Our gait laboratory studies people who walk with heavy packs. We need a load-carrying leg exoskeleton: a worn frame that leads a backpack's weight past the wearer's legs to the ground.

1. Two machines a year, each fitted to one wearer.
2. Payload 36 kg, in an ordinary day pack. With the wearer on one leg, at least 70% of it should reach the ground through the machine.
3. Mass 11.7 kg ready to walk, with battery and boots but without payload.
4. Wearer: hips 350 mm wide, hip joints 115 mm either side of the middle, hip to knee 475 mm, knee to ankle 380 mm, ankle to ground 110 mm.
5. Standing with straight legs, it must pass a 650 mm opening.
6. Movement left to the wearer: hip 20 degrees back, 50 forward, 20 out and 4 in; leg twist 15 each way; knee straight to 90; ankle 10 toes up and 15 down; foot roll 4 each way; trunk turn 10 each way.
7. Each knee must resist buckling with up to 60 Nm, adjustable within a step, and swing freely between steps.
8. It runs on 48 V, for two hours of level walking per charge.
9. If power or computer fails, no joint may lock.
10. It carries our PC/104 computer and acquisition card (boards 90 by 96 mm, 15.24 mm apart), and records the load in each shank and the angle of each knee.
11. We refit legs with prosthetic parts from stock: 30 mm tube, pyramids held by four M8 set screws, and four M6 screws on a 36 mm square. The legs must accept them.
12. Use is indoors and on dry paths. We supply laced boots, which may be altered.
13. The maker is a prototype workshop with regular suppliers for casting, moulding, machining, gear cutting, plastics printing, sheet work, welding, springs, rubber, foam and electronics.

# The design

**What a step asks for**

The payload weighs 36 × 9.81 = 353 N. On one leg, with a factor of 1.4 for the step, a single strut carries about 500 N. The knee adds 60 Nm. The 11.7 kg budget is tight once boots, battery and computer are counted, so every main choice is also a choice about mass.

**Springs and a brake, with no motors**

A motor light enough to wear needs a reducer to give 60 Nm, and the wearer then drags both through the swing. On level ground the knee mostly takes energy out, so a brake does the work needed. A latch is lighter, but it can't be graded within a step and may stay locked when the power fails. I choose a magnetorheological damper at each knee, and springs at hip and ankle that store energy in one part of the step and return it in another. The wearer moves every joint.

**A strut that shortens as the leg swings out**

The struts must pass outside hips 350 mm wide. The harness arms stand 360 mm apart, and bearing and cams put each abduction pin 250 mm from the middle, 135 mm outboard of the wearer's hip joint. When the leg swings out 20 degrees, the strut must shorten by 135 × sin 20 = 46 mm. A fixed strut would push the harness up by that much, and a free telescope would carry nothing.

So the strut slides, and two cams set its length. A 12.7 mm hollow shaft runs in two linear ball bushings, and its rollers follow arc slots of R115. These shorten it by 24 mm at 10 degrees and 58 mm at 25. Acetal sliders in the slide housing take the cams' side thrust.

If all of the knee's 60 Nm bends the shaft, its section modulus of 186 mm³ gives 323 MPa. I therefore use hardened shaft steel and keep the holes near its ends. The cross pin lies between the yaw bushes, where little of that moment is left.

**Hip: help only when the leg trails**

A hook on the rear cam presses a 19.3 N/mm spring on a 76 mm arm: 19.3 × 76² = 112 Nm/rad. It engages at 5 degrees back and lifts clear in flexion. At the 25 degree stop the spring is 28.9 mm shorter than free and the tip presses 75.6 mm above the axis, which gives 19.3 × 28.9 × 75.6 = 42 200 Nmm, or about 42 Nm. A screwed tip sets the engagement to the wearer. One thin crossed-roller bearing, 50 × 66 × 8, carries each hip.

For abduction, a 425 N/mm die spring presses the strut 15 mm below the pin, nominally 96 Nm/rad. At 5 degrees inward the strut's lean has lengthened the arm to 19.7 mm and the spring is pressed 1.8 mm, preload included: 425 × 1.8 × 19.7 = 15 000 Nmm, or 15 Nm.

**Knee: 60 Nm from thin gaps**

Each damper has 77 steel blades with 76 fluid gaps of 0.02 mm. They overlap between radii of 18.4 and 23.8 mm. The fluid must hold 60 000 / (76 × 2π/3 × (23.8³ − 18.4³)) = 52 kPa. The coil has 430 turns and gives 860 ampere-turns at 2 A. I estimate that 650 are needed, which is still to be tested. Without current the knee is free apart from the drag of fluid and seals and the magnetism that the steel keeps, which must be measured.

Torque leaves through hardened pins into two 7075 forks and then through dowels into the shank frame. Even if one fork took it all, its two dowels, 52 mm apart, would carry 1150 N each, before the payload's share. Rubber bumpers end the travel at 0 and 100 degrees.

**Ankle and boot**

A rod 38 mm behind the ankle pin works between two urethane springs. The stiff one gives 247 × 38² = 357 Nm/rad with toes up, and the soft one 14 Nm/rad with toes down. At 15 degrees up the rod moves 9.8 mm and pulls 2400 N.

The bracket is screwed to an upright 7075 plate beside the boot. A tongue leads from the plate into the sole. The plate thins from 3.5 to 2.5 mm below the bracket, so that it flexes for foot roll and needs no further hinge.

**Harness and pack**

The weight comes down behind the pelvis and leaves at the hips, so the harness is bent and twisted. I weld a closed horseshoe of 1.2 mm 5052 sheet between milled 6061 hip rings. Where the sheets meet the rings, the closed section's twist constant is about 41 000 mm⁴; slit open, it would be about 110. Moulded carbon would be lighter, but layup isn't among the maker's trades.

A nylon box straddles the beam and holds the electronics and the spine's bearing. The pack hangs on a printed frame at the top of the spine, which turns 12 degrees each way.

**Shapes for two machines a year**

No piece repays a mould or die. Loaded joints are milled or turned, mostly from 7075. Sheet-metal pieces are laser-cut. Box, pack frame and cuff shells are sintered in PA12, which puts bosses and ribs in one piece. Inside corners are rounded for ordinary cutters.

I buy the bearings, ball bushings, seals, coils, amplifiers, battery, pyramid adapters and tube clamps. Thigh and shank use the stock 30 mm tube, cut to the wearer.

**Signals and cables**

Four posts in each shank frame carry strain gauges. Each post is 4 by 11 mm, so 500 N strains them by only 500 / (176 × 72 000), or 40 millionths. The amplifier therefore sits in the next bay. A potentiometer on the fork reads the knee.

Each leg has a 7 mm signal cable and a 5 mm damper cable. They hang in a slack loop behind the thigh and are tied above and below the knee. The box lid is vented, which dry use allows.

**Assembly and refitting**

The beam is welded first, then its rings are drilled in one fixture. Box, electronics and spine follow, then hips, struts and hooks. Each damper is closed on one side, filled with blades one by one, closed on the other and filled with fluid. The lower leg joins at the knee pyramid; belt and pack come last. Four set screws release a lower leg, once its cables are untied and unplugged. The ankle's upper spring comes out with its screwed plug, and the lower one follows once piston and rod are off.

**Check against the brief**

- Payload 36 kg: sized for 500 N in one strut; to be tested. The day pack is a bought one, slit at the back for its frame.
- 70% to the ground: missed. On one leg the payload hangs 250 mm inboard of the pin, which makes 88 Nm. The sloping cam tracks hold 353 × 0.135 = 48 Nm of that, and 70% of what remains still asks for 28 Nm. The abduction spring gives at most 15 Nm, and the wearer's hip holds much of the rest. I therefore don't expect 70% yet: this spring must become stronger, with more preload and a longer arm, and be sized together with the cams, slide shafts, ball bushings and harness that it loads.
- Mass 11.7 kg: missed. The pieces add up to an estimated 13.4 kg; the metal harness and boot plates are part of the reason. I see no cheap way to save 1.7 kg: the welded harness weighs only about 0.6 kg, so even carbon there would leave most of the excess. I therefore ask the laboratory: can you accept 13.4 kg, plus what the roll stops, the longer soft spring with its holder and the stronger abduction spring add?
- Two a year, each fitted: met; tubes and slide shafts are cut to the wearer, and no piece needs a mould or die.
- Wearer's sizes: met, with 5 mm beside each hip and leg lengths of 475, 380 and 110 mm.
- Width: met, 582 mm over the cams against 650.
- Movement: met, but for toes up with a lifted foot, and for the 4 degrees in, which must be tried with the stronger abduction spring, since a lifted leg has to press it too. Hip 25 back, 60 forward, 25 out and 5 in; twist 20; knee 0 to 100; ankle 15 up and 20 down; roll 5; trunk 12. Ten degrees toes up takes 357 × 0.175 = 62 Nm, more than a lifted foot can give: does the laboratory need it there? If so, the stiff spring must engage later, and will return less.
- Knee 60 Nm, its adjustment within a step, and free swing: to be tested.
- 48 V: met. Two hours: to be tested. The battery holds 48 × 0.8 = 38 Wh. Computer, sensors and dampers take about 11 W before losses.
- No locked joint: met by principle, since the dampers release without current. The amplifiers' enable also drops if the computer stops.
- Computer and recording: the boards, 90 by 96 mm, fit a bay of 116 by 129 mm; signal quality is to be tested.
- Prosthetic parts: met, with 30 mm tubes, four M8 set screws at each pyramid and four M6 screws on a 36 mm square below the shank frame. The thigh tube is bonded, though, so a new one means breaking and remaking two glued joints.
- Dry use and altered boots: met. The heel is cut back and the sole slit.

Two trade-offs and two more misses remain. The stiff urethane spring is squeezed by 32% at full travel, so it is a wearing part. The soft one is squeezed by 66%, about twice what solid urethane usually bears, so it and its holder must become longer. The other miss is foot roll, which has no stop but the wearer's ankle. Under a heavy pack that can mean a sprain, so the ankle bracket must get stops that catch the boot plate just past 5 degrees each way; the moment on them has to be worked out, and so has the thin plate's fatigue. The cams' hard-anodised tracks need inspection for wear.

I have yet to put the roll stops, the longer soft spring and the stronger abduction spring into the model that follows, and I won't release it for walking without all three.

design.py (build123d, millimetres) builds the pieces and their assembly, and ends with product, the parts list, where each made piece names the folder of its shop programs. Its other words: bodies: what moves as one, the first standing still; joins: how the copies of a body hold; joints: a tree, each at 0 in the pose drawn; stops: copies that meet at the end of a range; loops: pins that close a linkage; followers: pushed along until they touch; springs: their two ends; cables: drawn only; order: each copy with the way it comes from, and how far; show: about six seconds of the product at work; stands: false if it is held, hung or bolted down; bends: pressed aside as the other moves; limbs: a latch, tab or flap that bends as part of its piece; carries: the load of its use; yearly: how many are made in a year; spec: the ratings, loads, sizes and flows of such a product; drives: what moves each axis; tools: tool points with their payload. Part 1 of 5:

FILE: design.py
"""Quasi-passive load-carrying leg exoskeleton: springs at hip and ankle, a magnetorheological damper at each knee.

The wearer faces -x. 
In every link's frame x points to the rear and z up the link."""

import math
from bisect import bisect
from collections import namedtuple
from functools import cache
from itertools import accumulate, pairwise

from build123d import *


# ---------------------------------------------------------------- skeleton
LEFT, RIGHT = SIDES = (-1, 1)
SIDE = {LEFT: "left", RIGHT: "right"}
THIGH, SHANK, ANKLE_HEIGHT = 475, 380, 110
STRUT_Y = 250  # from the middle plane to each abduction pin
PIN_RISE = 15  # the abduction pin above the hip axis, which is the abduction spring's arm
LEAN = 4  # the struts lean inward
PELVIS_TILT = 20
FLEXION, BEND, TOES_UP = {LEFT: -5, RIGHT: 9}, {LEFT: 45, RIGHT: 16}, {LEFT: 3, RIGHT: 7}
HIP_RANGE, ABDUCTION_RANGE, YAW_RANGE = (-25, 60), (-5, 25), 20
KNEE_RANGE, ANKLE_RANGE, ROLL_RANGE, SPINE_RANGE = (0, 100), (-20, 15), 5, 12
PAYLOAD_KG, KNEE_TORQUE = 36, 60

# ---------------------------------------------------------------- standard sizes
PITCH = {2.5: 0.45, 3: 0.5, 4: 0.7, 5: 0.8, 6: 1, 8: 1.25}
CLEARANCE = {2.5: 2.9, 3: 3.4, 4: 4.5, 5: 5.5, 6: 6.6, 8: 9}
KEY = {2.5: 2, 3: 2.5, 4: 3, 5: 4, 6: 5, 8: 6}
CAP_HEAD = {2.5: 4.5, 3: 5.5, 4: 7, 5: 8.5, 6: 10}  # ISO 4762
BUTTON_HEAD = {3: (5.7, 1.65, 2), 4: (7.6, 2.2, 2.5), 5: (9.5, 2.75, 3), 6: (10.5, 3.3, 4), 8: (14, 4.4, 5)}  # ISO 7380: across, high, key
SUNK_HEAD = 2.24  # ISO 10642: across, in diameters
INSERT_LENGTH, INSERT_BOSS = {3: 6, 4: 8, 5: 8}, 11
TUBE_D, TUBE_WALL = 30, 2  # prosthetic pylon tube
PYRAMID_NECK, PYRAMID_HEIGHT, PYRAMID_FLANK, PYRAMID_ROOT = 11.5, 11, 14, 2.5  # prosthetic pyramid for four M8 set screws
DOME_R, DOME_RIM_D, DOME_HEIGHT, DOME_CENTRE = 25, 38, 6, -14.7  # its dome, above the face that it stands on
SET_SCREW_RISE, FOUR_HOLE = 13, 36  # the set screws bear this far above that face; prosthetic four-hole square, M6
PC104_SIZE, PC104_STACK, BOARD_T = (90.17, 95.89), 15.24, 1.6
PC104_HOLES = [(5.08, 5.08), (85.09, 5.08), (8.89, 90.81), (82.55, 90.81)]

# ---------------------------------------------------------------- harness and electronics, in the tilted pelvis frame
HARNESS_Y, ARM_T, BEAM_R = 190, 10, 42  # 360 between the arms, for hips of 350
BEAM_REAR, BEAM_INNER, BEAM_CORNER, BEAM_INNER_CORNER = 165, 122, 105, 110
BEAM_T = 1.2
SEAM_X, SEAM_LAP, TAIL_POCKET, TAIL_WALL, BEAM_VENT = 50, 6, (8.5, 12), 2, 3  # the sheets lap over the hip rings' hollow tails
RING_BORE, RING_CHAMFER = 64.4, 1  # takes the hip housing's pilot
SKIN, BOX_WALL, PARTITION_T = 2.4, 2, 3
BOX_FRONT, BOX_REAR, BOX_Y, BOX_FLOOR, BOX_TOP, BOX_CORNER = 100, 200, 120, BEAM_R, 175, 12
APRON_H, APRON_GAP, GUSSET_RUN = 26, 0.2, 20  # the box straddles the beam
BOX_RIVET, BOX_RIVET_YS = (4, 12, 1.5), (-60, -20, 20, 60)  # blind, with a large flange: shank, flange across and high
LID_T, BATTERY_STRAP_T = 1, 1.5
LID_SCREWS = [(k * y, z) for k in (-1, 1) for y, z in ((114, 48), (112, 167), (5, 169))] + [(0, 48)]
BELT_SCREWS, BELT_BOSS = [(k * y, z) for y, z in ((48, 168), (18, 168), (5, 114)) for k in (-1, 1)], 6  # the plate squeezes the belt until it sits on the bosses
BELT_PLATE_Y, BELT_PLATE_Z, BELT_PLATE_T, LUMBAR_PAD_T = 62, (107, 207), 2.5, 10
BATTERY, BATTERY_Y, BATTERY_Z, BATTERY_STRAP_Z, BATTERY_POSTS = (32, 56, 104), 68, BOX_FLOOR + BOX_WALL, 95, (33, 103)
STACK_CORNER, STACK_POST = (-97, 47.5), 8
AMPLIFIER, AMPLIFIER_AT, AMPLIFIER_HOLES = (41, 64, 21), (174, 125), 72
SOCKET, SOCKET_HOLES = (20, 11), 28  # panel cut-out and screws of the plug sockets
SIDE_SOCKET_AT, TIE_MOUNT_AT, ARM_MOUNT_AT = (122, 68), (122, 102), (84, 172)
BOX_TIE_AT, TIE_MOUNT = (186, 62), (20, 10, 5)  # the mount's foot, its bridge and its height
LOOM_SOCKET_AT, CHARGE_SOCKET_AT = (92, 88), (-92, 58)
SWITCH_AT, FUSE_AT = (40, 150), (75, 150)
BREAKOUT_PLUGS = {"J1": (84, 48), "J2": (6, 26), "J3": (84, 24), "J4": (6, 66), "J5": (84, 72), "J6": (45, 89), "J7": (45, 6)}
GAUGE_PLUGS = {"J1": (0, 6), "J2": (-9, 13), "J3": (9, 13), "J4": (0, 21), "J5": (-8, -23), "J6": (8, -23)}
PLUG_HEIGHT = 7
# the looms, about the hip axis: x, y, z and heading
LOOM_PATH = [(190, 140, 60, (-0.1, 0.2, -1)), (181, 155, -38, (0, 0.1, -1))]
LOOM_LOOP = [(212, 195, -180, (0.45, 0.35, -1)), (242, 222, -242, (0.4, 0.4, -1)), (254, 252, -305, (-0.1, 0.35, -1)), (201, 276, -364, (-1, 0, -0.2))]
GREY_D, BLACK_D, GREY_AT, BLACK_AT = 7, 5, -2.5, 3.5  # signal and damper cable, side by side in the loom
LOOM_SAG, LOOM_BANDS = {LEFT: 0, RIGHT: 100}, {1: 9, 2: 9, 5: 22}
LACING_D = 2.5
TIE_W, TIE_T = 4.8, 1
VENTS, VENT_SIZE = [(y, z) for y in range(-66, -10, 9) for z in (72, 135)], (4, 36)

# ---------------------------------------------------------------- spine, above the top wall of the box
SPINE_X, SPINE_D, SPINE_WALL, LOWER_SHAFT_BORE = 138, 16, 3, 12
BASE_SIZE, BASE_T, BASE_BOSS_D, BASE_BOSS, BASE_SCREWS = (56, 58), 6, 28, 26, (22, 23)
SPINE_BUSH = (16, 20, 12, 24, 2)  # flanged bronze bush: bore, outside, length, flange across and thick
COUPLER_W, COUPLER_H, COUPLER_BACK, COUPLER_GAP, COUPLER_SCREWS, VEE_APEX = 36, 40, 15, 0.75, (13, 11), 10
YAW_COUPLER_Z, V_COUPLER_Z = BASE_T + SPINE_BUSH[4] + COUPLER_H / 2, 110
SPINE_STOP_Y, SPINE_STOP_D = 14, 6
SPINE_STOP_X = (COUPLER_BACK + SPINE_STOP_D / 2 + SPINE_STOP_Y * math.sin(math.radians(SPINE_RANGE))) / math.cos(math.radians(SPINE_RANGE))
TUBE_RUN, TUBE_BEND, TUBE_BEND_R, TUBE_TOP = 170, 10, 120, 60
TOP_SHAFT_D, TOP_SHAFT_BORE, TOP_SHAFT_L, TOP_SOCKET, TOP_PIN_Z, PACK_SCREW_Z = 22, 12, 80, 28, -14, 30
# the pack's frame, in the pelvis frame
STAY_X, STAY_Y, STAY_LOW, STAY_KNEE, STAY_BEND_R = (166, 194), 22, 222, 465, 80
HEAD_SEAT, HEAD_CAP, SADDLE_H, SADDLE_LIP = 17, 5, 28, 7
PACK_WASHER = (6.4, 18, 1.6)  # ISO 7093
SHELF_Z, SHELF_REAR, SHELF_Y, SHELF_T, SHELF_RIB_X = 262, 276, 60, 3, 228

# ---------------------------------------------------------------- sewn goods: rows of (height, y0, y1, front, rear, fullness, widest line)
PACK_ROWS = [(184, -120, 120, 166, 304, 3.5, 225), (208, -132, 132, 163, 302, 3.5, 222), (236, -138, 138, 161, 297, 3.5, 220), (330, -146, 146, 160, 328, 3.2, 225),
             (442, -144, 144, 160, 336, 3.2, 228), (520, -136, 136, 148, 309, 3, 215), (590, -122, 122, 124, 283, 2.8, 198), (664, -92, 92, 138, 262, 2.5, 200)]
POCKET_ROWS = [(232, -88, 88, 262, 322, 3, 292), (298, -104, 104, 262, 372, 3, 312), (358, -104, 104, 262, 366, 3, 310), (428, -88, 88, 268, 346, 3, 305)]
SIDE_POCKET_ROWS = [(235, 112, 156, 186, 262, 3, 224), (300, 112, 163, 182, 270, 3, 226), (395, 112, 157, 186, 266, 3, 226)]
PACK_CLOTH, PACK_ZIP_X, PACK_STRAP, PACK_BUCKLE_AT = 1.5, 240, (538, 20), (218, 132)  # the compression strap's height and width
# shoulder strap: point, the way that its face looks, width, thickness
STRAP_PATH = [((150, 62, 608), (0, 0.1, 1), 56, 9), ((100, 70, 608), (-0.1, 0.2, 1), 58, 9), ((52, 80, 612), (-0.2, 0.3, 1), 58, 9), ((0, 92, 578), (-0.75, 0.35, 0.65), 58, 9),
              ((-40, 108, 512), (-1, 0.5, 0.2), 54, 9), ((-42, 138, 436), (-0.7, 0.8, -0.2), 42, 7), ((-6, 168, 370), (-0.2, 1, -0.1), 25, 3), ((62, 176, 332), (0, 1, 0), 25, 3),
              ((140, 164, 298), (0.25, 1, 0), 25, 3), ((205, 132, 272), (0.5, 1, 0), 25, 3)]
BELT_FRONT, BELT_Y, BELT_T, BELT_LOW, BELT_HIGH, BELT_FRONT_LOW = -195, 174, 8, 105, 222, 145
BELT_BACK_R, BELT_FRONT_R, WEBBING_ROWS, BAR_TACKS = 110, 160, (163, 198), range(-90, 40, 38)

# ---------------------------------------------------------------- hip; z of the round pieces points outboard
HIP_BEARING = (50, 66, 8, 53.5, 60.5)  # thin crossed-roller bearing: bore, outside, width, shoulders of inner and outer ring
HOUSING_D, HOUSING_T, HOUSING_PILOT, HIP_PCD = 88, 16, 64, 77
HIP_DOWEL, HIP_DOWEL_ANGLES = (4, 30), (20, 160, 200, 340)  # they take the 90 Nm of the stops from bracket to harness
BEARING_Y = HARNESS_Y + HOUSING_T
BRACKET_T, BRACKET_BORE, BRACKET_TOP, STOP_NOTCH_R = 5, 57.5, 49, 34
WINDOW_AT, WINDOW_R = (-76, 17), 15
ROTOR_D, ROTOR_BORE, ROTOR_SPIGOT, ROTOR_NECK, ROTOR_FACE, ROTOR_TOP = 64, 25.6, 6.5, 5.5, 7.5, 19.5
CAM_X, CAM_T, CAM_SCREW_Z, KEEPER_PCD = 16, 5, 20, 39
ROTOR_LIGHTENING = (8, 38, 10)  # holes in rotor and keeper: across, their circle, depth in the rotor
HIP_LUG_W, HIP_LUG_Z = 12, 0.5  # the stop lug, which takes 90 Nm
HOOK_T = ROTOR_TOP - ROTOR_FACE
HOOK_Y = BEARING_Y + ROTOR_FACE + HOOK_T / 2
HOOK_CENTRE, HOOK_R, HOOK_EYE, HOOK_EYE_R, HOOK_END, HOOK_FOOT = (29, 42), 41, (33, 43), 17, 16, (32, 27)
SPRING_ARM, ENGAGE = 76, -5  # the tip meets the contact plate at this flexion
TIP_R, TIP_D, TIP_HEAD, TIP_THREAD = 10, 12, 5, 16
CONTACT_X = HOOK_END * math.cos(math.radians(ENGAGE)) + SPRING_ARM * math.sin(math.radians(ENGAGE)) - TIP_R
HIP_SPRING_D, HIP_SPRING_WIRE, HIP_SPRING_COILS, HIP_SPRING_FREE, HIP_SPRING_FITTED = 38, 4.7, 7, 100, 98  # 19.3 N/mm: 112 Nm/rad
HIP_SPRING_TRAVEL, CONTACT_T, CONTACT_SPIGOT = 50, 4, 10
CASING_D, CASING_BORE, CASING_REAR, CIRCLIP = 45, 40, 14, (42.5, 1.85, 1.75, 36)  # DIN 472 - 40: groove, its width, ring's thickness and bore
CASING_FLOOR = CONTACT_X - CONTACT_T - HIP_SPRING_FITTED
CASING_FRONT = CASING_FLOOR - 4
KEEL_T, KEEL_LOW, KEEL_HIGH, KEEL_STEP, KEEL_BLEND = 2 * (HOOK_Y - BEARING_Y - BRACKET_T), 32, 38, -30, 10.5
CASING_SCREWS = [(-98, 40.5), (-70, 40.5), (-42, 40.5)]
KEEL_WALL, KEEL_RIB, KEEL_POCKET_TOP = 1.75, 10, 54  # pockets from below, between the screws
DIE_SPRING, DIE_SPRING_FITTED, KEEPER_BACK, PLUNGER_SEAT = (25, 12.5, 25), 24.8, -14, 14  # ISO 10243, 425 N/mm: 96 Nm/rad
PLUNGER_STEM, PLUNGER_NOSE_R, PLUNGER_TAIL = 8, 12, -24

# ---------------------------------------------------------------- cam and thigh strut, below the abduction pin
# The track is an arc. It shortens the strut as a leg asks that swings about a hip 135 inboard of the pin: by 24 at 10 degrees and 58 at 25
ROLLER_DROP, CAM_SLOPE, CAM_R, CAM_RIM = 135, 45, 115, 5.5
ROLLER, ROLLER_X = (5, 16, 12, 11, 12.5), 14.1  # track roller NATR 5: bore, outside, width, width of its ring, side washers
PIN_D, PIN_BUSH, AXLE_D, AXLE_GROOVE = 8, (8, 12, 12, 16, 2), 7, 4
SLIDER, SLIDER_R, SLIDER_PLAY = (12, 18, 7.5), 3.2, 0.3  # the play lets the shaft's end bend as the leg's moment asks
SLIDE_D, SLIDE_TOP, SLIDE_END, SLIDE_BORE, SLIDE_BORE_TOP = 30, 13, -160, 21, -34
SPIGOT_L, SPIGOT_ROOT = 45, 1.5  # the bushing's seat ends 10 inside the thigh tube, away from the rounded shoulder
SLIDE_WINDOW, SLIDE_WINDOW_Z = 16, -22
BUSH_FACE = CAM_X - PIN_BUSH[4] - 0.1
THIGH_TUBE_L, OIL_HOLE, OIL_HOLE_Z, SLEEVE_NOSE, SLEEVE_SPIGOT, SLEEVE_BORE, FLAT_END = 142, 5, 45, 10, 28, 14, -10
SHAFT_D, SHAFT_WALL, SHAFT_OVER, BALL_BUSH = 12.7, 3, 8, (22.22, 31.75)  # half-inch self-aligning linear ball bushing: outside, length
BUSH_SEAT, BUSH_DEPTH, BUSH_CLIP, GLUE_GAP = BALL_BUSH[0] + 0.03, 35, (23, 1.1, 1, 19), 0.12  # each bushing lies between a shoulder and a ring DIN 472 - 22; the tube is set in epoxy
KNEE_DROP = THIGH + PIN_RISE
PLUNGER_TIP = STRUT_Y - BEARING_Y + PLUNGER_NOSE_R - (SLIDE_D / 2 + PLUNGER_NOSE_R + PIN_RISE * math.sin(math.radians(LEAN))) / math.cos(math.radians(LEAN))

# ---------------------------------------------------------------- yaw joint and cuff, above the knee axis
YAW_TOP, YAW_SEAT, YAW_BUSH = 102, 64, (16, 18, 12, 24, 1)  # wrapped flanged bush of steel, lined with PTFE: 14 MPa at the knee's full torque
YAW_RIM, YAW_WAIST, YAW_CONE_TOP = (35, 6), 11, 36  # the rim across and high, and where it runs into the waist
YAW_STOP, YAW_STOP_R, YAW_NOTCH = (5, 20), 15, 4.5  # the stop pin, which takes 20 Nm
COLLAR_H, COLLAR_FACE, COLLAR_SCREW_X = 15, 20, 9.5
COLLAR_BORE, JOURNAL_D, JOURNAL_ROOT = SHAFT_D + 0.03, YAW_BUSH[0] - 0.04, 1.5
COLLAR_PIN, COLLAR_PIN_Z = (5, 15), 78  # between the bushes, where little of the leg's moment is left
SHAFT_WASHER = (8.4, 24, 2)  # ISO 7093
LOOM_TIE_Z = 70
COLLAR_Z = YAW_TOP + YAW_BUSH[4]
SHAFT_END = YAW_SEAT - YAW_BUSH[4] - 0.1
SHAFT_L = KNEE_DROP - ROLLER_DROP + SHAFT_OVER - SHAFT_END
CUFF_PLATE_T, SPACER_T, SPACER_ANGLE, SPACER_SIZE = 2, 7, 3, (36, 88)
CUFF_X, CUFF_Z, CUFF_R, CUFF_FLAT, CUFF_WALL, CUFF_BOSS = -52, 200, 80, 45, 3, 6.5
CUFF_SCREWS = [(x, z) for x in (3, 21) for z in (-26, 46)]  # from the cuff's centre
CUFF_RIVETS, CUFF_RIVET_D = [(-16, -30), (-16, 36)], 4
PAD_T, PAD_H, PAD_START, PAD_END, STRAP_W, STRAP_T, STRAP_ZS = 8, 84, 58, 75, 38, 2, (-20, 24)

# ---------------------------------------------------------------- knee damper, about the knee axis
BLADES, BLADE_GAP, BLADE_T = 77, 0.02, 0.3
OUTER_BLADE, INNER_BLADE = (48.1, 36.8), (47.6, 36.5)
GROOVES, GROOVE_D, GROOVE_R = 12, 3, 23.9
SPLINE_D, SPLINE_BORE, SPLINE_TEETH, FLUTE_R, FLUTE_AT, SPLINE_SPIGOT = 36.3, 24.8, 9, 3.2, 20.4, (33.5, 1.3)
STACK_Y = (BLADES * BLADE_T + (BLADES + 3) * BLADE_GAP) / 2
SPLINE_Y = STACK_Y + SPLINE_SPIGOT[1]
POLE_D, POLE_T, POLE_HUB, POLE_RECESS, SEAL = 50.6, 6.1, (22, 1.5), 35.1, (47.6, 51, 2.5)
POLE_RELIEF, KNEE_FLOAT = 0.3, 0.05  # between each side plate's rim and the housing, and behind each bearing's inner ring
CORE_D, CORE_SPIGOT, COIL, KNEE_SCREW_R = 20.5, 12, (24.5, 26), 14.6  # 60 Nm: 52 kPa in the fluid, 1.7 T in the core, 650 of the coil's 860 ampere-turns
LEAD_R, LEAD_SLANT, KNEE_PIN = 11, 20, (3, 12)
KNEE_BEARING, KNEE_R, KNEE_Y, DRUM_BORE = (45, 55, 6, 47.5, 51), 31, 24.5, 48.4  # thin ball bearing 6709
KNEE_SEAT = KNEE_BEARING[1] + 0.02  # the thin ring slides in, and is set in retaining compound
NOSE_X, NOSE_Z, LEVER_SCREW_Y, LEVER_SCREW_Z = -34, -34, 15.5, 5
BROW_W, BROW_R, BROW_ANGLE = 22, 31, 25  # the recess between the two ribs on the housing's front
FORK_Y, FORK_T, FORK_LEG_T, FORK_R, FORK_CUP, FORK_FLOOR_T = 25, 9, 6, 32, 39, 3
FORK_RIM_R, FORK_RIM_HOLE, FORK_RIM_ANGLES = (FORK_CUP / 2 + FORK_R) / 2, 3, (0, 90, 175)  # small holes between the rim's pockets
FORK_NOSE = STACK_Y + POLE_T - FORK_Y
FORK_SCREWS = [(x, z) for x in (-26, 26) for z in (-56, -71)]
FORK_DOWEL, FORK_DOWELS = (4, 12), [(x, -63.5) for x in (-26, 26)]  # they take the damper's torque and the payload into the shank frame: 1140 N each
FORK_TIE, FORK_TIE_HOLE, FORK_HORN = (35, -64), 6, (44, -64, 4)
POT_D, POT_H, POT_LUG_T, POT_SHAFT, LEVER_T, LEVER_W, LEVER_EDGE = 22, 12, 1.5, 6, 1, 16, 4
LEVER_Y = FORK_Y + FORK_T + 0.5
POT_FLAT, POT_STUB, HUB_WASHER = 2, 0.8, (3.2, 7, 0.5)

# ---------------------------------------------------------------- shank, below the knee axis
FRAME_TOP, FRAME_STEP, FRAME_END, FRAME_X, FRAME_LOW = -40, -124, -190, 30, 24
BAY_X, BAY_Z, LEDGE_Y, LEDGE_W, GAUGE_BAY_Z, POST_X, POST_Y = 22, (-45, -120), 2.5, 11, (-126, -179), 20, 14
FRAME_BORE, TOP_WINDOW = 32, (15, 4, 20)  # they lighten its two ends
GAUGE_BOARD, GAUGE_BOARD_Z, GAUGE_BOARD_HOLES = (36, 70), -82.5, 62
BUMPER_X, BUMPER_SIZE, LEAD_CHANNEL = 24, (12, 44), (13, 6)
LOW_BAY_X, LOW_BAY_TOP = 26.5, -79
WRAPS, WRAP_T = ((-84, -121), (-130, -183)), 0.6
ADAPTER_T, TUBE_SEAT, SOCKET_L, CLAMP_RING = 5, 21, 26, (44.5, 10)  # the tube ends this far below the adapter's plate

# ---------------------------------------------------------------- ankle, above the ankle axis
TUBE_BELOW, ANKLE_LEVER = 10.5, 38
TUBE_ABOVE = SHANK + FRAME_END - ADAPTER_T - TUBE_SEAT
ANKLE_BUSH = (8, 12, 31.8)
ANKLE_PIN, ROD_PIN = (8, 40, 6, 11, 13, 5.5), (6, 16, 5, 9.5, 10, 4.5)  # shoulder screws: shoulder and its length, thread and its length, head across and high
RING_X, RING_Z, RING_OUT, RING_IN, RING_LIP, WINDOW_Y = (-34, 29), (-13, 9), 21, -31, 3, 16
BACK_T, BACK_LOW, GUSSET_T, LUG_Y, LUG_R, LUG_SLOT = 5, -36, 4, (-18, 8), 7, 6.4
GUSSET_POCKET, GUSSET_POCKET_DEPTH = [(-26, 4), (-26, -29), (9, -8), (9, 4)], 1.5
BRACKET_SCREWS = [(x, -25) for x in (-20, 15)]
PLATE_SCREWS, PLATE_SCREW = [(x, 1) for x in (-25, 20)], (5, 12)  # countersunk, from the boot's side
SLEEVE_NUT = (7, 6, 11)  # countersunk, M5: shank, length, head
HOLDER_D, HOLDER_Z, HOLDER_BORE, HOLDER_THREAD, HOLDER_THREADS = 30.8, (90, 154), 26.9, 28, (8.5, 10)  # M28 x 1
HOLDER_BELLY = (28.6, 23)  # room for the stiff spring's bulge, below the piston's path: across, and its top
CLAMP_ZS, CLAMP_T, CLAMP_R, CLAMP_EAR, CLAMP_GAP, CLAMP_SCREW_X = (94, 133), 8, 20, 8, 0.5, 24
CLAMP_PIN, PELLET = (4, 36), (2.5, 4)
PLUG_T, PLUG_BORE, PLUG_PINS = 4.5, 8, 9
STIFF_SPRING, SOFT_SPRING = (22, 8, 31), (16, 9, 22)  # urethane, 247 and 9.8 N/mm: 356 and 14 Nm/rad
SPRING_PRELOAD = 1.5  # the upper plug is screwed in so far past touching
PISTON_Z, PISTON_T, PISTON_BORE = HOLDER_Z[0] + PLUG_T + STIFF_SPRING[2], 3, 5.1
ROD_D, ROD_END, ROD_FLARE, ROD_BLEND, EYE_R, EYE_NECK = 4, (7.6, 10), 16, 40, 7, 22  # the plain waist takes 2400 N at 190 MPa
EYE_BUSH = (6.02, 8, 6)  # steel, lined with PTFE

# ---------------------------------------------------------------- foot, about the ankle axis
PLATE_T, PLATE_X, PLATE_TOP, PLATE_LOW = 3.5, (-70, 56), 22, -85
PLATE_REAR_EDGE = [(22, PLATE_TOP, 3), (36, -24, 10.5), (PLATE_X[1], -32, 8)]
FLEXURE_T, FLEXURE_TOP, PLATE_ROOT_R, PLATE_EDGE_R = 2.5, -31, 10, 8  # thinner below the bracket, so that the foot can roll
PLATE_WINDOW = (-15, 10, -16, 5)  # lightens it behind the bracket
PLATE_FLARE = 40
TONGUE_T, TONGUE_TIP_T, TONGUE_TIP, TONGUE_Y, TONGUE_R, TONGUE_SHOULDER = 7, 2.5, -130, (-111, -64), 22, (-92, -36)  # under the heel, and on into the sole
TONGUE_RELIEF, RELIEF_DEPTH = ((-38, -92), (0, -52)), 4.5  # the underside is cut away behind and inboard of these corners
BOOT_Y = -86  # the boot's middle, inboard of the tube
HEEL_T, HEEL_W, HEEL_X, HEEL_ANGLE, HEEL_R, HEEL_END_R, HEEL_SCREW_X, TREAD_T = 2.5, 50, (-73, -44, 68), 16, 20, 20, -64, 15
HEEL_PAD, HEEL_PAD_X, BOOT_SCREW_X = 44, 32, -2
SOLE_FRONT, BOOT_WALL = -76, 4  # the sole is cut back to here
BOOT_ROWS = [(-92, -47, 47, -246, 68, (3, 2.6), -140), (-66, -47, 47, -244, 72, (3, 2.6), -135), (-48, -45, 45, -237, 72, (3, 2.4), -115), (-34, -43, 43, -198, 69, (2.8, 2.2), -75),
             (-12, -40, 40, -138, 63, (2.6, 2.1), -25), (18, -39, 39, -104, 56, 2.3, -5), (60, -42, 42, -84, 55, 2.3, -3), (144, -46, 46, -80, 60, 2.3, -2)]
SOLE_PLAN = [(-76, -42), (-150, -52), (-215, -42), (-250, 0), (-220, 44), (-155, 54), (-76, 44)]
EYELETS = [(-158, -21), (-132, -8), (-113, 8), (-98, 28), (-87, 52), (-82, 78), (-81, 104), (-80, 130)]
EYELET_D, EYELET_BACK = 7, (11, -6)  # from each lace
# raised seams of the vamp, the eyelets' facing and the collar
BOOT_SEAMS = [[(-182, -27), (-150, -42), (-110, -46), (-78, -44)], [(-150, -42), (-112, -22), (-84, 10), (-66, 55), (-58, 126)], [(-90, 130), (90, 104)]]


# ================================================================ sketches, holes and lofts
X, Y, Z = Vector(1, 0, 0), Vector(0, 1, 0), Vector(0, 0, 1)
Via = namedtuple("Via", "x y")
Bore = namedtuple("Bore", "at along d depth through tap tap_depth ream countersink", defaults=[0])


def sin(a):
    return math.sin(math.radians(a))


def cos(a):
    return math.cos(math.radians(a))


def tan(a):
    return math.tan(math.radians(a))


def polar(r, a):
    return r * cos(a), r * sin(a)


def ring_of(r, count, start=0):
    return [polar(r, start + 360 * k / count) for k in range(count)]


def contour(*points, on=Plane.XY):
    """A face through corners (x, y), rounded (x, y, radius) or chamfered (x, y, -size); an arc runs through each Via."""
    runs = []
    for k, point in enumerate(points):
        here = Vector(*point[:2])
        if len(point) == 2:
            runs.append(here if isinstance(point, Via) else [here])
            continue
        a, b = ((Vector(*points[j % len(points)][:2]) - here).normalized() for j in (k - 1, k + 1))
        half, size = a.get_angle(b) / 2, point[2]
        if size < 0:
            runs.append([here - a * size, here - b * size])
        else:
            runs.append([here + a * (size / tan(half)), here + (a + b).normalized() * (size / sin(half) - size), here + b * (size / tan(half))])
    edges = []
    for k, run in enumerate(runs):
        if isinstance(run, Vector):
            continue
        if len(run) > 1:
            edges.append(Edge.make_line(*run) if len(run) == 2 else Edge.make_three_point_arc(*run))
        ahead = runs[(k + 1) % len(runs)]
        if isinstance(ahead, Vector):
            edges.append(Edge.make_three_point_arc(run[-1], ahead, runs[(k + 2) % len(runs)][0]))
        elif (ahead[0] - run[-1]).length > 1e-6:
            edges.append(Edge.make_line(run[-1], ahead[0]))
    return on * Face(Wire(edges))


def wrap(*circles, on=Plane.XY):
    """A face whose edge runs anticlockwise round circles (x, y, radius); a negative radius is a hollow, 0 a sharp corner."""
    ways = [math.degrees(math.atan2(b[1] - a[1], b[0] - a[0]) + math.asin((a[2] - b[2]) / math.dist(a[:2], b[:2]))) - 90 for a, b in zip(circles, circles[1:] + circles[:1])]
    points = []
    for k, (x, y, r) in enumerate(circles):
        start = ways[k - 1]
        turn = (ways[k] - start) % 360 - 360 * (r < 0)
        first, middle, last = ((x + r * cos(start + f * turn), y + r * sin(start + f * turn)) for f in (0, 0.5, 1))
        points += [first, Via(*middle), last] if r else [first]
    return contour(*points, on=on)


def panel(x0, x1, y0, y1, r=0, on=Plane.XY):
    return contour(*((x, y, r) if r else (x, y) for x, y in ((x0, y0), (x1, y0), (x1, y1), (x0, y1))), on=on)


def disc(d, at=(0, 0), on=Plane.XY):
    return on * Pos(*at) * Face(Wire.make_circle(d / 2))


def slot(a, b, width, on=Plane.XY):
    return wrap((*a, width / 2), (*b, width / 2), on=on)


def half_section(*points):
    """The section (radius, z) of a turned piece."""
    return contour(*points, on=Plane.XZ)


def side_view(y):
    """The plane at y with sketch axes x and z."""
    return Plane.XZ.offset(-y)


def front_view(x):
    """The plane at x with sketch axes y and z."""
    return Plane.YZ.offset(x)


def level(z):
    return Plane.XY.offset(z)


def drilled(at, along, d, depth, through=True):
    return Bore(Vector(at), Vector(along), d, depth, through, 0, 0, 0)


def countersunk(at, along, d, depth, across):
    return Bore(Vector(at), Vector(along), d, depth, True, 0, 0, 0, across)


def reamed(at, along, d, depth, through=True):
    """A blind one is drilled a little deeper than it is reamed."""
    return Bore(Vector(at), Vector(along), round(d - 0.2, 1), depth + (not through), through, 0, depth, d)


def tapped(at, along, m, depth, through=False):
    return Bore(Vector(at), Vector(along), round(m - PITCH[m] + 0.001, 2 if m < 3 else 1), depth + 2 * PITCH[m] * (not through), through, m, depth, 0)


def drill(holes):
    """Takes holes out of the piece in hand: threads at their major diameter, blind holes with the drill's point."""
    tools = []
    for hole in holes:
        r, wide = hole.d / 2, (hole.tap or hole.ream or hole.d) / 2
        end = [(r, hole.depth), (0, hole.depth + r / tan(59))]
        steps = [(wide, hole.depth), (0, hole.depth)] if hole.through else [(wide, hole.tap_depth), (r, hole.tap_depth), *end] if wide > r else end
        mouth = [(hole.countersink / 2, 0), (wide, hole.countersink / 2 - wide)] if hole.countersink else [(wide, 0)]
        tools.append(Plane(hole.at, z_dir=hole.along) * Solid.revolve(half_section((0, 0), *mouth, *steps), 360, Axis.Z))
    add(tools, mode=Mode.SUBTRACT)


def post(at, along, d, length):
    return Solid.make_cylinder(d / 2, length, Plane(at, z_dir=along))


def section(x, y0, y1, z0, z1, n, mid):
    """The outline across X at x: y0 to y1 wide at height mid, z0 to z1 high. n: 2 an ellipse, 3 full; (above, below)."""
    y, half, edges = (y0 + y1) / 2, (y1 - y0) / 2, []
    for high, power in zip((z1 - mid, z0 - mid), n):
        turns = [k * math.pi / 400 for k in range(401)]
        rise = [abs(math.sin(t)) ** (2 / power) if 0 < k < 400 else 0 for k, t in enumerate(turns)]
        fine = [Vector(x, y + half * math.copysign(abs(math.cos(t)) ** (2 / power), math.cos(t)), mid + high * r) for t, r in zip(turns, rise)]
        run = [0, *accumulate((b - a).length for a, b in zip(fine, fine[1:]))]
        spots = [(bisect(run, s := run[-1] * k / 10) - 1, s) for k in range(1, 10)]
        points = [fine[0], *(fine[i] + (fine[i + 1] - fine[i]) * ((s - run[i]) / (run[i + 1] - run[i])) for i, s in spots), fine[-1]]
        ways = [Vector(0, 0, way * high).normalized() * (run[-1] / 10) for way in (1, -1)]
        edges.append(Edge.make_spline(points, ways, parameters=list(range(11)), scale=False))
    return Wire(edges)


def rounded(row, depth, how):
    """Rows that close an end over depth: as a "dome", or "flat" with an edge of that radius."""
    x, y0, y1, z0, z1, n, mid = row
    y, out = (y0 + y1) / 2, []
    for f in (0.12, 0.3, 0.5, 0.7, 0.87, 0.97, 1):
        size, edge = (f, 0) if how == "dome" else (1, abs(depth) * (1 - f))
        out.append((x + depth * (1 - math.sqrt(1 - f * f)), y + (y0 - y) * size + edge, y + (y1 - y) * size - edge, mid + (z0 - mid) * size + edge, mid + (z1 - mid) * size - edge, n, mid))
    return out


def even(rows):
    """Rows at even steps, on curves that pass through the given ones and never overshoot them."""
    flat = [(*r[:5], *(r[5] if isinstance(r[5], tuple) else (r[5], r[5])), r[6]) for r in rows]
    steps = [math.hypot(b[0] - a[0], max(abs(v - u) for u, v in zip(a[1:5], b[1:5]))) for a, b in zip(flat, flat[1:])]
    rates = [[(v - u) / h for u, v in zip(a, b)] for a, b, h in zip(flat, flat[1:], steps)]
    slopes = [rates[0], *([2 * p * q / (p + q) if p * q > 0 else 0 for p, q in zip(a, b)] for a, b in zip(rates, rates[1:])), rates[-1]]
    out, count = [], min(max(round(sum(steps) / 20), 14), 26)
    for i in range(count):
        s, k = i * sum(steps) / (count - 1), 0
        while k < len(steps) - 1 and s > steps[k]:
            s, k = s - steps[k], k + 1
        t, h = s / steps[k], steps[k]
        r = [(1 + 2 * t) * (1 - t) ** 2 * a + t * (1 - t) ** 2 * h * p + t * t * (3 - 2 * t) * b + t * t * (t - 1) * h * q for a, b, p, q in zip(flat[k], flat[k + 1], slopes[k], slopes[k + 1])]
        out.append((*r[:5], (r[5], r[6]), r[7]))
    return out


def body(rows, wall=0.0, start=None, end=None):
    """A smooth solid up z through rows (z, y0, y1, x0, x1, n, mid). With wall: the room inside, which runs past an open top."""
    if wall:
        slope = lambda k, i: (rows[min(k + 1, len(rows) - 1)][i] - rows[max(k - 1, 0)][i]) / (rows[min(k + 1, len(rows) - 1)][0] - rows[max(k - 1, 0)][0])
        rows = [(r[0], *(r[i] + wall * math.hypot(1, slope(k, i)) * (1 if i % 2 else -1) for i in range(1, 5)), *r[5:]) for k, r in enumerate(rows)]
    for way, how in ((1, start), (-1, end)):
        first, rest = (rows[0], rows[1:]) if way > 0 else (rows[-1], rows[-2::-1])
        first = (first[0] + way * (wall if how else -bool(wall)), *first[1:])
        rows = ((rounded(first, way * max(how[0] - wall, 1), how[1]) if how else [first]) + list(rest))[::way]
    upright = Plane((0, 0, 0), x_dir=Z, z_dir=X)
    return Solid.make_loft([upright * section(x, -y1, -y0, *more) for x, y0, y1, *more in even(rows)])


def handed(part, s):
    """Handed pieces are drawn for the right leg, whose outboard is +y."""
    return part if s == RIGHT else mirror(part, Plane.XZ)


# ================================================================ standard parts
def hexagon(across_flats, z):
    return contour(*ring_of(across_flats / 2 / cos(30), 6), on=level(z))


@cache
def make_cap_screw(m, length):
    r, tip = CAP_HEAD[m] / 2, 0.12 * m
    with BuildPart() as screw:
        revolve(half_section((0, -length), (m / 2, -length, -tip), (m / 2, 0), (r, 0), (r, m, -0.1 * m), (0, m)), Axis.Z)
        extrude(hexagon(KEY[m], m), 0.55 * m, -Z, mode=Mode.SUBTRACT)
    return screw.part


@cache
def make_button_screw(m, length):
    d, h, key = BUTTON_HEAD[m]
    with BuildPart() as screw:
        revolve(half_section((0, -length), (m / 2, -length, -0.12 * m), (m / 2, 0), (d / 2, 0), (d / 2, 0.15 * h), Via(0.39 * d, 0.68 * h), (0.65 * key, h), (0, h)), Axis.Z)
        extrude(hexagon(key, h), 0.7 * h, -Z, mode=Mode.SUBTRACT)
    return screw.part


def make_sunk_screw(m, length):
    r = SUNK_HEAD * m / 2
    with BuildPart() as screw:
        revolve(half_section((0, -length), (m / 2, -length, -0.12 * m), (m / 2, m / 2 - r), (r, 0), (0, 0)), Axis.Z)
        extrude(hexagon(BUTTON_HEAD[m][2], 0), 0.4 * m, -Z, mode=Mode.SUBTRACT)
    return screw.part


@cache
def make_set_screw(m, length):
    with BuildPart() as screw:
        revolve(half_section((0, -length), (m / 2, -length, -0.6), (m / 2, 0), (0, 0)), Axis.Z)
        extrude(hexagon(m / 2, 0), 0.48 * m, -Z, mode=Mode.SUBTRACT)
    return screw.part


def make_shoulder_screw(d, length, m, thread, head_d, head_h):
    with BuildPart() as screw:
        r = d / 2 - 0.015
        revolve(half_section((0, -length - thread), (m / 2, -length - thread, -0.5), (m / 2, -length), (r, -length), (r, 0), (head_d / 2, 0), (head_d / 2, head_h, -0.5), (0, head_h)), Axis.Z)
        extrude(hexagon(d / 2, head_h), 0.6 * head_h, -Z, mode=Mode.SUBTRACT)
    return screw.part


def make_nut(m, across_flats, height, collar=0):
    with BuildPart() as nut:
        extrude(hexagon(across_flats, 0), height, Z)
        r, corner = across_flats / 2, across_flats * 0.6
        revolve(half_section((0, 0), (r - 0.1, 0), (corner, 0.07 * across_flats), (corner, height - 0.07 * across_flats), (r - 0.1, height), (0, height)), Axis.Z, mode=Mode.INTERSECT)
        if collar:
            extrude(disc(0.92 * across_flats, on=level(height)), collar, Z)
        extrude(disc(m), height + collar, Z, mode=Mode.SUBTRACT)
    return nut.part


@cache
def make_sleeve(bore, d, length, start=0):
    """Washers, inserts and springs."""
    with BuildPart() as sleeve:
        revolve(half_section((bore / 2, start), (d / 2, start), (d / 2, start + length), (bore / 2, start + length)), Axis.Z)
    return sleeve.part


def make_sleeve_nut():
    d, length, head = SLEEVE_NUT
    with BuildPart() as nut:
        revolve(half_section((2.5, 0), (head / 2, 0), (d / 2 - 0.03, (d - head) / 2 - 0.03), (d / 2 - 0.03, -length, -0.3), (2.5, -length)), Axis.Z)
        extrude(panel(-head, head, -0.5, 0.5), 0.8, -Z, mode=Mode.SUBTRACT)
    return nut.part


def make_insert(m):
    return make_sleeve(m, m + 1, INSERT_LENGTH[m], -INSERT_LENGTH[m])


@cache
def make_dowel(d, length):
    with BuildPart() as pin:
        revolve(half_section((0, 0), (d / 2, 0, -0.1 * d), (d / 2, length, -0.1 * d), (0, length)), Axis.Z)
    return pin.part


def make_hard_pin(d, length):
    """Ground to h6: a slip fit in a reamed hole, set in retaining compound."""
    return make_dowel(d - 0.01, length)


def make_rivet(d, grip):
    r, h = 0.875 * d, 0.6 * d
    with BuildPart() as rivet:
        revolve(half_section((0, -grip - h), Via(0.6 * r, -grip - 0.72 * h), (r, -grip), (d / 2, -grip), (d / 2, 0), (r, 0), Via(0.6 * r, 0.72 * h), (0, h)), Axis.Z)
    return rivet.part


def make_blind_rivet(d, flange, high, grip):
    """As set, with its bulb behind the work."""
    with BuildPart() as rivet:
        revolve(half_section((d / 4, -grip - 0.8 * d), (0.7 * d, -grip - 0.8 * d, 0.3 * d), (0.7 * d, -grip), (d / 2, -grip), (d / 2, 0), (flange / 2, 0), Via(flange / 3, 0.7 * high), (d / 4, high)), Axis.Z)
    return rivet.part


def make_e_clip(groove, d):
    with BuildPart() as clip:
        extrude(disc(d) - disc(groove) - contour((0, -0.4 * groove), (d, -0.6 * groove), (d, 0.6 * groove), (0, 0.4 * groove)), 0.7, Z)
    return clip.part


def make_flanged_bush(bore, d, length, flange_d, flange_t):
    """The flange bears on z = 0."""
    with BuildPart() as bush:
        revolve(half_section((bore / 2, flange_t - length), (d / 2, flange_t - length, -0.4), (d / 2, 0), (flange_d / 2, 0), (flange_d / 2, flange_t), (bore / 2, flange_t, -0.4)), Axis.Z)
    return bush.part


def make_inner_ring(bore, d, width, inner_shoulder, outer_shoulder):
    with BuildPart() as ring:
        revolve(half_section((bore / 2, 0, -0.3), (inner_shoulder / 2, 0), (inner_shoulder / 2, width), (bore / 2, width, -0.3)), Axis.Z)
    return ring.part


def make_outer_ring(bore, d, width, inner_shoulder, outer_shoulder):
    """With its rolling elements and seals, which stand back from the faces."""
    inside, land = inner_shoulder / 2 + 0.04, outer_shoulder / 2
    with BuildPart() as ring:
        revolve(half_section((inside, 0.4), (land, 0.4), (land, 0), (d / 2, 0, -0.3), (d / 2, width, -0.3), (land, width), (land, width - 0.4), (inside, width - 0.4)), Axis.Z)
    return ring.part


def make_roller():
    bore, d, width, ring, washer = ROLLER
    side = (width - ring) / 2
    with BuildPart() as roller:
        revolve(half_section((bore / 2, 0), (washer / 2, 0), (washer / 2, side), (d / 2, side, -0.3), (d / 2, width - side, -0.3), (washer / 2, width - side), (washer / 2, width), (bore / 2, width)), Axis.Z)
    return roller.part


def make_ball_bushing():
    d, length = BALL_BUSH
    with BuildPart() as bushing:
        revolve(half_section((SHAFT_D / 2 + 0.02, 0), (d / 2, 0, -0.5), (d / 2, length, -0.5), (SHAFT_D / 2 + 0.02, length)), Axis.Z)
    return bushing.part


def make_o_ring(bore, cord):
    with BuildPart() as ring:
        Torus((bore + cord) / 2, cord / 2)
    return ring.part


def make_tie(*circles):
    """A cable tie, drawn tight round circles (x, y, radius)."""
    with BuildPart() as tie:
        extrude(wrap(*((x, y, r + TIE_T) for x, y, r in circles)) - wrap(*circles), TIE_W / 2, both=True)
    return tie.part


def make_circlip(groove, width, thick, bore):
    with BuildPart() as clip:
        extrude(disc(groove) - disc(bore) - panel(-0.1 * groove, 0.1 * groove, 0, groove), thick, Z)
    return clip.part


# ================================================================ harness, electronics and spine
HIP_SCREWS = ring_of(HIP_PCD / 2, 6)
HIP_DOWELS = [polar(HIP_PCD / 2, angle) for angle in HIP_DOWEL_ANGLES]
STACK_X = BOX_FRONT + BOX_WALL + STACK_POST
STACK_HOLES = [(STACK_CORNER[0] + u, STACK_CORNER[1] + v) for u, v in PC104_HOLES]
BATTERY_X = BOX_FRONT + BOX_WALL + BATTERY[0]
BASE_HOLES = [(i * BASE_SCREWS[0], j * BASE_SCREWS[1]) for i in (-1, 1) for j in (-1, 1)]
SIDE_SCREWS = [(AMPLIFIER_AT[0], AMPLIFIER_AT[1] + k * AMPLIFIER_HOLES / 2) for k in (-1, 1)] + [(SIDE_SOCKET_AT[0] + k * SOCKET_HOLES / 2, SIDE_SOCKET_AT[1]) for k in (-1, 1)]
BELT_SEAT = BOX_FRONT - BELT_BOSS


def on_arm(s, x, z):
    """A point on the hip's level face, in the tilted pelvis frame."""
    return x * cos(PELVIS_TILT) + z * sin(PELVIS_TILT), s * HARNESS_Y, z * cos(PELVIS_TILT) - x * sin(PELVIS_TILT)


# heat-set inserts: thread, mouth, the way that the mouth looks
INSERTS = [*[(4, (BELT_SEAT, y, z), -X) for y, z in BELT_SCREWS],
           *[(5, (SPINE_X + x, y, BOX_TOP), Z) for x, y in BASE_HOLES],
           *[(3, (BOX_REAR, y, z), X) for y, z in LID_SCREWS],
           *[(3, (STACK_X, y, z), X) for y, z in STACK_HOLES],
           *[(3, (BATTERY_X, y, BATTERY_STRAP_Z), X) for y in BATTERY_POSTS],
           *[(3, (x, s * BOX_Y, z), s * Y) for s in SIDES for x, z in SIDE_SCREWS]]


BEAM_WEB, TAIL_X = BEAM_R - BEAM_T, SEAM_X + SEAM_LAP
INNER_CENTRE = (BEAM_INNER - BEAM_INNER_CORNER, HARNESS_Y - ARM_T - BEAM_INNER_CORNER)
INNER_ANGLE = math.degrees(math.acos((SEAM_X - INNER_CENTRE[0]) / BEAM_INNER_CORNER))  # how far the inner skin is rolled
BOX_RIVET_Z, BOX_RIVET_HOLE = BOX_FLOOR - APRON_H / 2 - 3, BOX_RIVET[0] + 0.1
BOX_RIVETS = [((x + k * (APRON_GAP + BOX_WALL), y, BOX_RIVET_Z), k * X) for x, k in ((BEAM_INNER, -1), (BEAM_REAR, 1)) for y in BOX_RIVET_YS]


def beam_plan(front, inset, z):
    outer, inner = HARNESS_Y - inset, HARNESS_Y - ARM_T + inset
    rear, back, r, q = BEAM_REAR - inset, BEAM_INNER + inset, BEAM_CORNER - inset, BEAM_INNER_CORNER + inset
    plan = contour((0, -outer), (rear, -outer, r), (rear, outer, r), (0, outer), (0, inner), (back, inner, q), (back, -inner, q), (0, -inner), on=level(z))
    return plan & panel(front, rear + 1, -outer - 1, outer + 1, on=level(z))


def make_beam_flange():
    """Two flanges, two skins and two hip rings are TIG-welded in a jig into a closed horseshoe round the pelvis, which leads the payload to the hips."""
    with BuildPart() as flange:
        extrude(beam_plan(SEAM_X, 0, 0), BEAM_T, Z)
        extrude(disc(BEAM_VENT, ((BEAM_INNER + BEAM_REAR) / 2, 0)), BEAM_T, Z, mode=Mode.SUBTRACT)
    return flange.part


def skin_rivet_holes(x):
    return [disc(BOX_RIVET_HOLE, (y, BOX_RIVET_Z), front_view(x)) for y in BOX_RIVET_YS]


def make_outer_skin():
    edge = lambda t, k: [(SEAM_X, k * (t - HARNESS_Y)), (BEAM_REAR - t, k * (t - HARNESS_Y), BEAM_CORNER - t), (BEAM_REAR - t, k * (HARNESS_Y - t), BEAM_CORNER - t), (SEAM_X, k * (HARNESS_Y - t))]
    with BuildPart() as skin:
        extrude(contour(*edge(0, 1), *edge(BEAM_T, -1)), BEAM_WEB, both=True)
        extrude(skin_rivet_holes(BEAM_REAR), BEAM_T, -X, mode=Mode.SUBTRACT)
    return skin.part


def make_inner_skin():
    at = lambda r, a, k: (INNER_CENTRE[0] + r * cos(a), k * (INNER_CENTRE[1] + r * sin(a)))
    edge = lambda r, k: [at(r, INNER_ANGLE, -k), Via(*at(r, INNER_ANGLE / 2, -k)), at(r, 0, -k), at(r, 0, k), Via(*at(r, INNER_ANGLE / 2, k)), at(r, INNER_ANGLE, k)]
    with BuildPart() as skin:
        extrude(contour(*edge(BEAM_INNER_CORNER + BEAM_T, 1), *edge(BEAM_INNER_CORNER, -1)), BEAM_WEB, both=True)
        extrude(skin_rivet_holes(BEAM_INNER), BEAM_T, X, mode=Mode.SUBTRACT)
    return skin.part


def hip_ring_holes(s):
    return [*[tapped(on_arm(s, *at), -s * Y, 4, ARM_T + 2.5, True) for at in HIP_SCREWS], *[reamed(on_arm(s, *at), -s * Y, HIP_DOWEL[0] + 0.02, ARM_T + 2.5) for at in HIP_DOWELS]]


def make_hip_ring(s):
    """Ends the beam and seats the hip housing. The holes of both rings are drilled in one fixture after welding."""
    face, seat, bore = HARNESS_Y - ARM_T, HARNESS_Y - BEAM_T, RING_BORE / 2
    with BuildPart() as ring:
        extrude(wrap((0, 0, HOUSING_D / 2), (SEAM_X, -BEAM_WEB, 0), (TAIL_X, -BEAM_WEB, 0), (TAIL_X, BEAM_WEB, 0), (SEAM_X, BEAM_WEB, 0), on=side_view(HARNESS_Y)), 2 * ARM_T, -Y)
        hollow = disc(2 * (BEAM_INNER_CORNER + BEAM_T), INNER_CENTRE) + panel(-HOUSING_D, INNER_CENTRE[0], 0, face)
        extrude([hollow & panel(-HOUSING_D, HOUSING_D, 0, face), panel(SEAM_X, TAIL_X, seat, HARNESS_Y)], HOUSING_D, both=True, mode=Mode.SUBTRACT)
        extrude(panel(seat - TAIL_WALL - TAIL_POCKET[0], seat - TAIL_WALL, TAIL_WALL - BEAM_WEB, BEAM_WEB - TAIL_WALL, 3.2, front_view(TAIL_X)), TAIL_POCKET[1], -X, mode=Mode.SUBTRACT)
        revolve(contour((0, HARNESS_Y), (bore, HARNESS_Y), (bore, face + RING_CHAMFER), (bore + RING_CHAMFER + 5, face - 5), (0, face - 5)), Axis.Y, mode=Mode.SUBTRACT)
        drill(hip_ring_holes(RIGHT))
    return handed(ring.part, s)


def box_outline(inset, on):
    y, low, top = BOX_Y - inset, BOX_FLOOR + inset, BOX_TOP - inset
    foot = [2 * inset] if inset else []
    return contour((-y, low, *foot), (y, low, *foot), (y, top, BOX_CORNER - inset), (-y, top, BOX_CORNER - inset), on=on)

def make_harness_box():
    """Holds the electronics and the spine's base. Its aprons and gussets straddle the beam, bonded and riveted."""
    low = BOX_FLOOR - APRON_H
    with BuildPart() as box:
        extrude(beam_plan(BOX_FRONT, -APRON_GAP - BOX_WALL, low) & panel(BOX_FRONT, BOX_REAR, -BOX_Y, BOX_Y, on=level(low)), APRON_H, Z)
        for y, t in ((-BOX_Y, BOX_WALL), (-PARTITION_T / 2, PARTITION_T), (BOX_Y - BOX_WALL, BOX_WALL)):
            apron = (box.part & panel(0, BOX_REAR, low, BOX_FLOOR, on=side_view(y + t / 2))).bounding_box()
            extrude(contour((apron.min.X + 1, low), (apron.max.X - 1, low), (apron.max.X + GUSSET_RUN, BOX_FLOOR), (BOX_FRONT, BOX_FLOOR), on=side_view(y)), t, Y)
        extrude(beam_plan(SEAM_X, -APRON_GAP, low), APRON_H, Z, mode=Mode.SUBTRACT)
        extrude(box_outline(0, front_view(BOX_FRONT)), BOX_REAR - BOX_FRONT, X)
        extrude(box_outline(BOX_WALL, front_view(BOX_FRONT + BOX_WALL)), BOX_REAR - BOX_FRONT, X, mode=Mode.SUBTRACT)
        # a partition and a thick pad lead the loads of spine and belt into the beam
        extrude(panel(BOX_FRONT, BOX_REAR, BOX_FLOOR, BOX_TOP, on=side_view(0)), PARTITION_T / 2, both=True)
        extrude(panel(BOX_FRONT + 1, SPINE_X + 30, -31, 31, on=level(BOX_TOP)), 11, -Z)
        add(post((SPINE_X, 0, BOX_TOP), -Z, BASE_BOSS_D + 8, BASE_BOSS))
        add([post(at, -way, INSERT_BOSS, INSERT_LENGTH[m] + 3) for m, at, way in INSERTS if m < 5])
        (y, z), run = BELT_SCREWS[-1], 24
        extrude(contour((BOX_FRONT + 1, -y - 4), (STACK_X - 1, -y), (STACK_X + run, 0), (STACK_X - 1, y), (BOX_FRONT + 1, y + 4), on=level(z)), 4, both=True)  # ties the belt's lower bosses to the partition
        add([post((BOX_FRONT + 1, y, BATTERY_STRAP_Z), X, INSERT_BOSS, BATTERY_X - BOX_FRONT - 1) for y in BATTERY_POSTS])
        z = BATTERY_Z + BATTERY[2] + 0.5
        extrude(panel(BATTERY_Y - 20, BATTERY_Y + 20, z, z + BOX_WALL, on=front_view(BOX_FRONT + 1)), 18, X)
        for y in (BATTERY_Y - BATTERY[1] / 2 - BOX_WALL - 0.25, BATTERY_Y + BATTERY[1] / 2 + 0.25):
            extrude(panel(y, y + BOX_WALL, BATTERY_STRAP_Z - 20, BATTERY_STRAP_Z + 35, on=front_view(BOX_FRONT + 1)), 14, X)
        add(post((SPINE_X, 0, BOX_TOP), -Z, BASE_BOSS_D + 0.4, BASE_BOSS), mode=Mode.SUBTRACT)
        r, head = BASE_BOSS_D / 2, BOX_TOP - BASE_BOSS
        extrude([panel(SPINE_X - r, SPINE_X + r, head - 9, head + 9, 6, side_view(0)), panel(158, 190, 60, 135, 10, side_view(0))], PARTITION_T, both=True, mode=Mode.SUBTRACT)
        x, z = SIDE_SOCKET_AT
        for s in SIDES:
            extrude(panel(x - SOCKET[0] / 2, x + SOCKET[0] / 2, z - SOCKET[1] / 2, z + SOCKET[1] / 2, 1, side_view(s * BOX_Y)), 12, -s * Y, mode=Mode.SUBTRACT)
        add([post(at, -way, m + 1, INSERT_LENGTH[m] + 1.5) for m, at, way in INSERTS] + [post(at, -way, BOX_RIVET_HOLE, BOX_WALL) for at, way in BOX_RIVETS], mode=Mode.SUBTRACT)
    return box.part


LID_SOCKETS = [(-LOOM_SOCKET_AT[0], LOOM_SOCKET_AT[1]), LOOM_SOCKET_AT, CHARGE_SOCKET_AT]
SOCKET_SCREWS = [(y + k * SOCKET_HOLES / 2, z) for y, z in LID_SOCKETS for k in (-1, 1)]


def make_box_lid():
    """Vented, with the switch, the fuse and three sockets"""
    with BuildPart() as lid:
        extrude(box_outline(0, Plane.XY), LID_T, Z)
        cuts = [disc(CLEARANCE[3], at) for at in LID_SCREWS + SOCKET_SCREWS] + [disc(6.3, SWITCH_AT), disc(12.3, FUSE_AT)]
        cuts += [slot((y, z - VENT_SIZE[1] / 2), (y, z + VENT_SIZE[1] / 2), VENT_SIZE[0]) for y, z in VENTS]
        cuts += [panel(y - SOCKET[0] / 2, y + SOCKET[0] / 2, z - SOCKET[1] / 2, z + SOCKET[1] / 2, 1) for y, z in LID_SOCKETS]
        extrude(cuts, LID_T, Z, mode=Mode.SUBTRACT)
    return lid.part


def make_battery_strap():
    with BuildPart() as strap:
        extrude(slot((BATTERY_POSTS[0], 0), (BATTERY_POSTS[1], 0), 12), BATTERY_STRAP_T, Z)
        extrude([disc(CLEARANCE[3], (y, 0)) for y in BATTERY_POSTS], BATTERY_STRAP_T, Z, mode=Mode.SUBTRACT)
    return strap.part


def make_battery():
    with BuildPart() as battery:
        extrude(panel(0, BATTERY[0], -BATTERY[1] / 2, BATTERY[1] / 2, 4), BATTERY[2], Z)
    return battery.part


def make_breakout_board():
    """PC/104 outline and holes"""
    with BuildPart() as board:
        extrude(panel(0, PC104_SIZE[0], 0, PC104_SIZE[1]), BOARD_T, Z)
        extrude([disc(3.2, at) for at in PC104_HOLES], BOARD_T, Z, mode=Mode.SUBTRACT)
    return board.part


def make_stack_card(parts):
    """A bought PC/104 card with its bus connector and its tallest parts (x0, x1, y0, y1, height)."""
    with BuildPart() as card:
        add(make_breakout_board())
        for *box, height in ((5, 87, 10, 15, 11), (26, 77, 4.5, 9.5, 11), *parts):
            extrude(panel(*box, on=level(BOARD_T)), height, Z)
    return card.part


def make_standoff():
    with BuildPart() as standoff:
        extrude(hexagon(5, 0), PC104_STACK, Z)
        extrude(disc(3), 6, -Z)
        extrude(disc(3, on=level(PC104_STACK)), 7, -Z, mode=Mode.SUBTRACT)
    return standoff.part


def make_amplifier():
    w, h, t = AMPLIFIER
    with BuildPart() as amplifier:
        extrude(panel(-w / 2, w / 2, -h / 2 - 8, h / 2 + 8, 3), 2, Z)
        extrude(panel(-w / 2, w / 2, -h / 2, h / 2, 2), t, Z)
        extrude(panel(-14, 14, 4, h / 2 - 4, 2, level(t)), 3, -Z, mode=Mode.SUBTRACT)
        extrude([panel(x - 4, x + 4, 9, h / 2 - 8, on=level(t - 3)) for x in (-7, 7)], 8, Z)
        extrude([disc(CLEARANCE[3], (0, k * AMPLIFIER_HOLES / 2)) for k in (-1, 1)], 2, Z, mode=Mode.SUBTRACT)
    return amplifier.part


@cache
def make_socket():
    """A flanged panel socket with its keyed plug in it."""
    w, h = SOCKET[0] / 2 - 0.2, SOCKET[1] / 2 - 0.2
    with BuildPart() as socket:
        extrude(panel(-w, w, -h, h, 1, level(-10)), 24, Z)
        extrude(panel(-SOCKET_HOLES / 2 - 4, SOCKET_HOLES / 2 + 4, -7.5, 7.5, 3), 2, Z)
        extrude(panel(-2.5, 2.5, h - 1, h + 2, on=level(5)), 8, Z)
        extrude([disc(CLEARANCE[3], (k * SOCKET_HOLES / 2, 0)) for k in (-1, 1)], 2, Z, mode=Mode.SUBTRACT)
    return socket.part


def make_tie_mount():
    foot, bridge, high = TIE_MOUNT[0] / 2, TIE_MOUNT[1] / 2, TIE_MOUNT[2]
    with BuildPart() as mount:
        extrude(panel(-foot, foot, -foot, foot, 2), 1.5, Z)
        extrude(panel(-bridge, bridge, -bridge, bridge, 1), high, Z)
        extrude(panel(-2.5, 2.5, 1.5, high - 1.5, on=front_view(-bridge)), 2 * bridge, X, mode=Mode.SUBTRACT)
    return mount.part


def make_box_tie():
    """Passes under a mount's bridge, and takes the damper cable's weight off the amplifier."""
    bridge, high = TIE_MOUNT[1] / 2, TIE_MOUNT[2]
    return make_tie((-bridge, high - 1.4, 0.2), (bridge, high - 1.4, 0.2), (bridge, high, 0.2), (0, high + BLACK_D / 2, BLACK_D / 2), (-bridge, high, 0.2))


def make_switch():
    with BuildPart() as switch:
        extrude(panel(-6.5, 6.5, -4, 4, on=level(-LID_T)), 11.5, -Z)
        extrude(panel(-5, 5, -0.4, 0.4, on=level(-18)), 5, Z)
        revolve(half_section((0, -LID_T), (3, -LID_T), (3, 7), (1.3, 7), (1.6, 17, 1.2), (0, 17)), Axis.Z)
    return switch.part
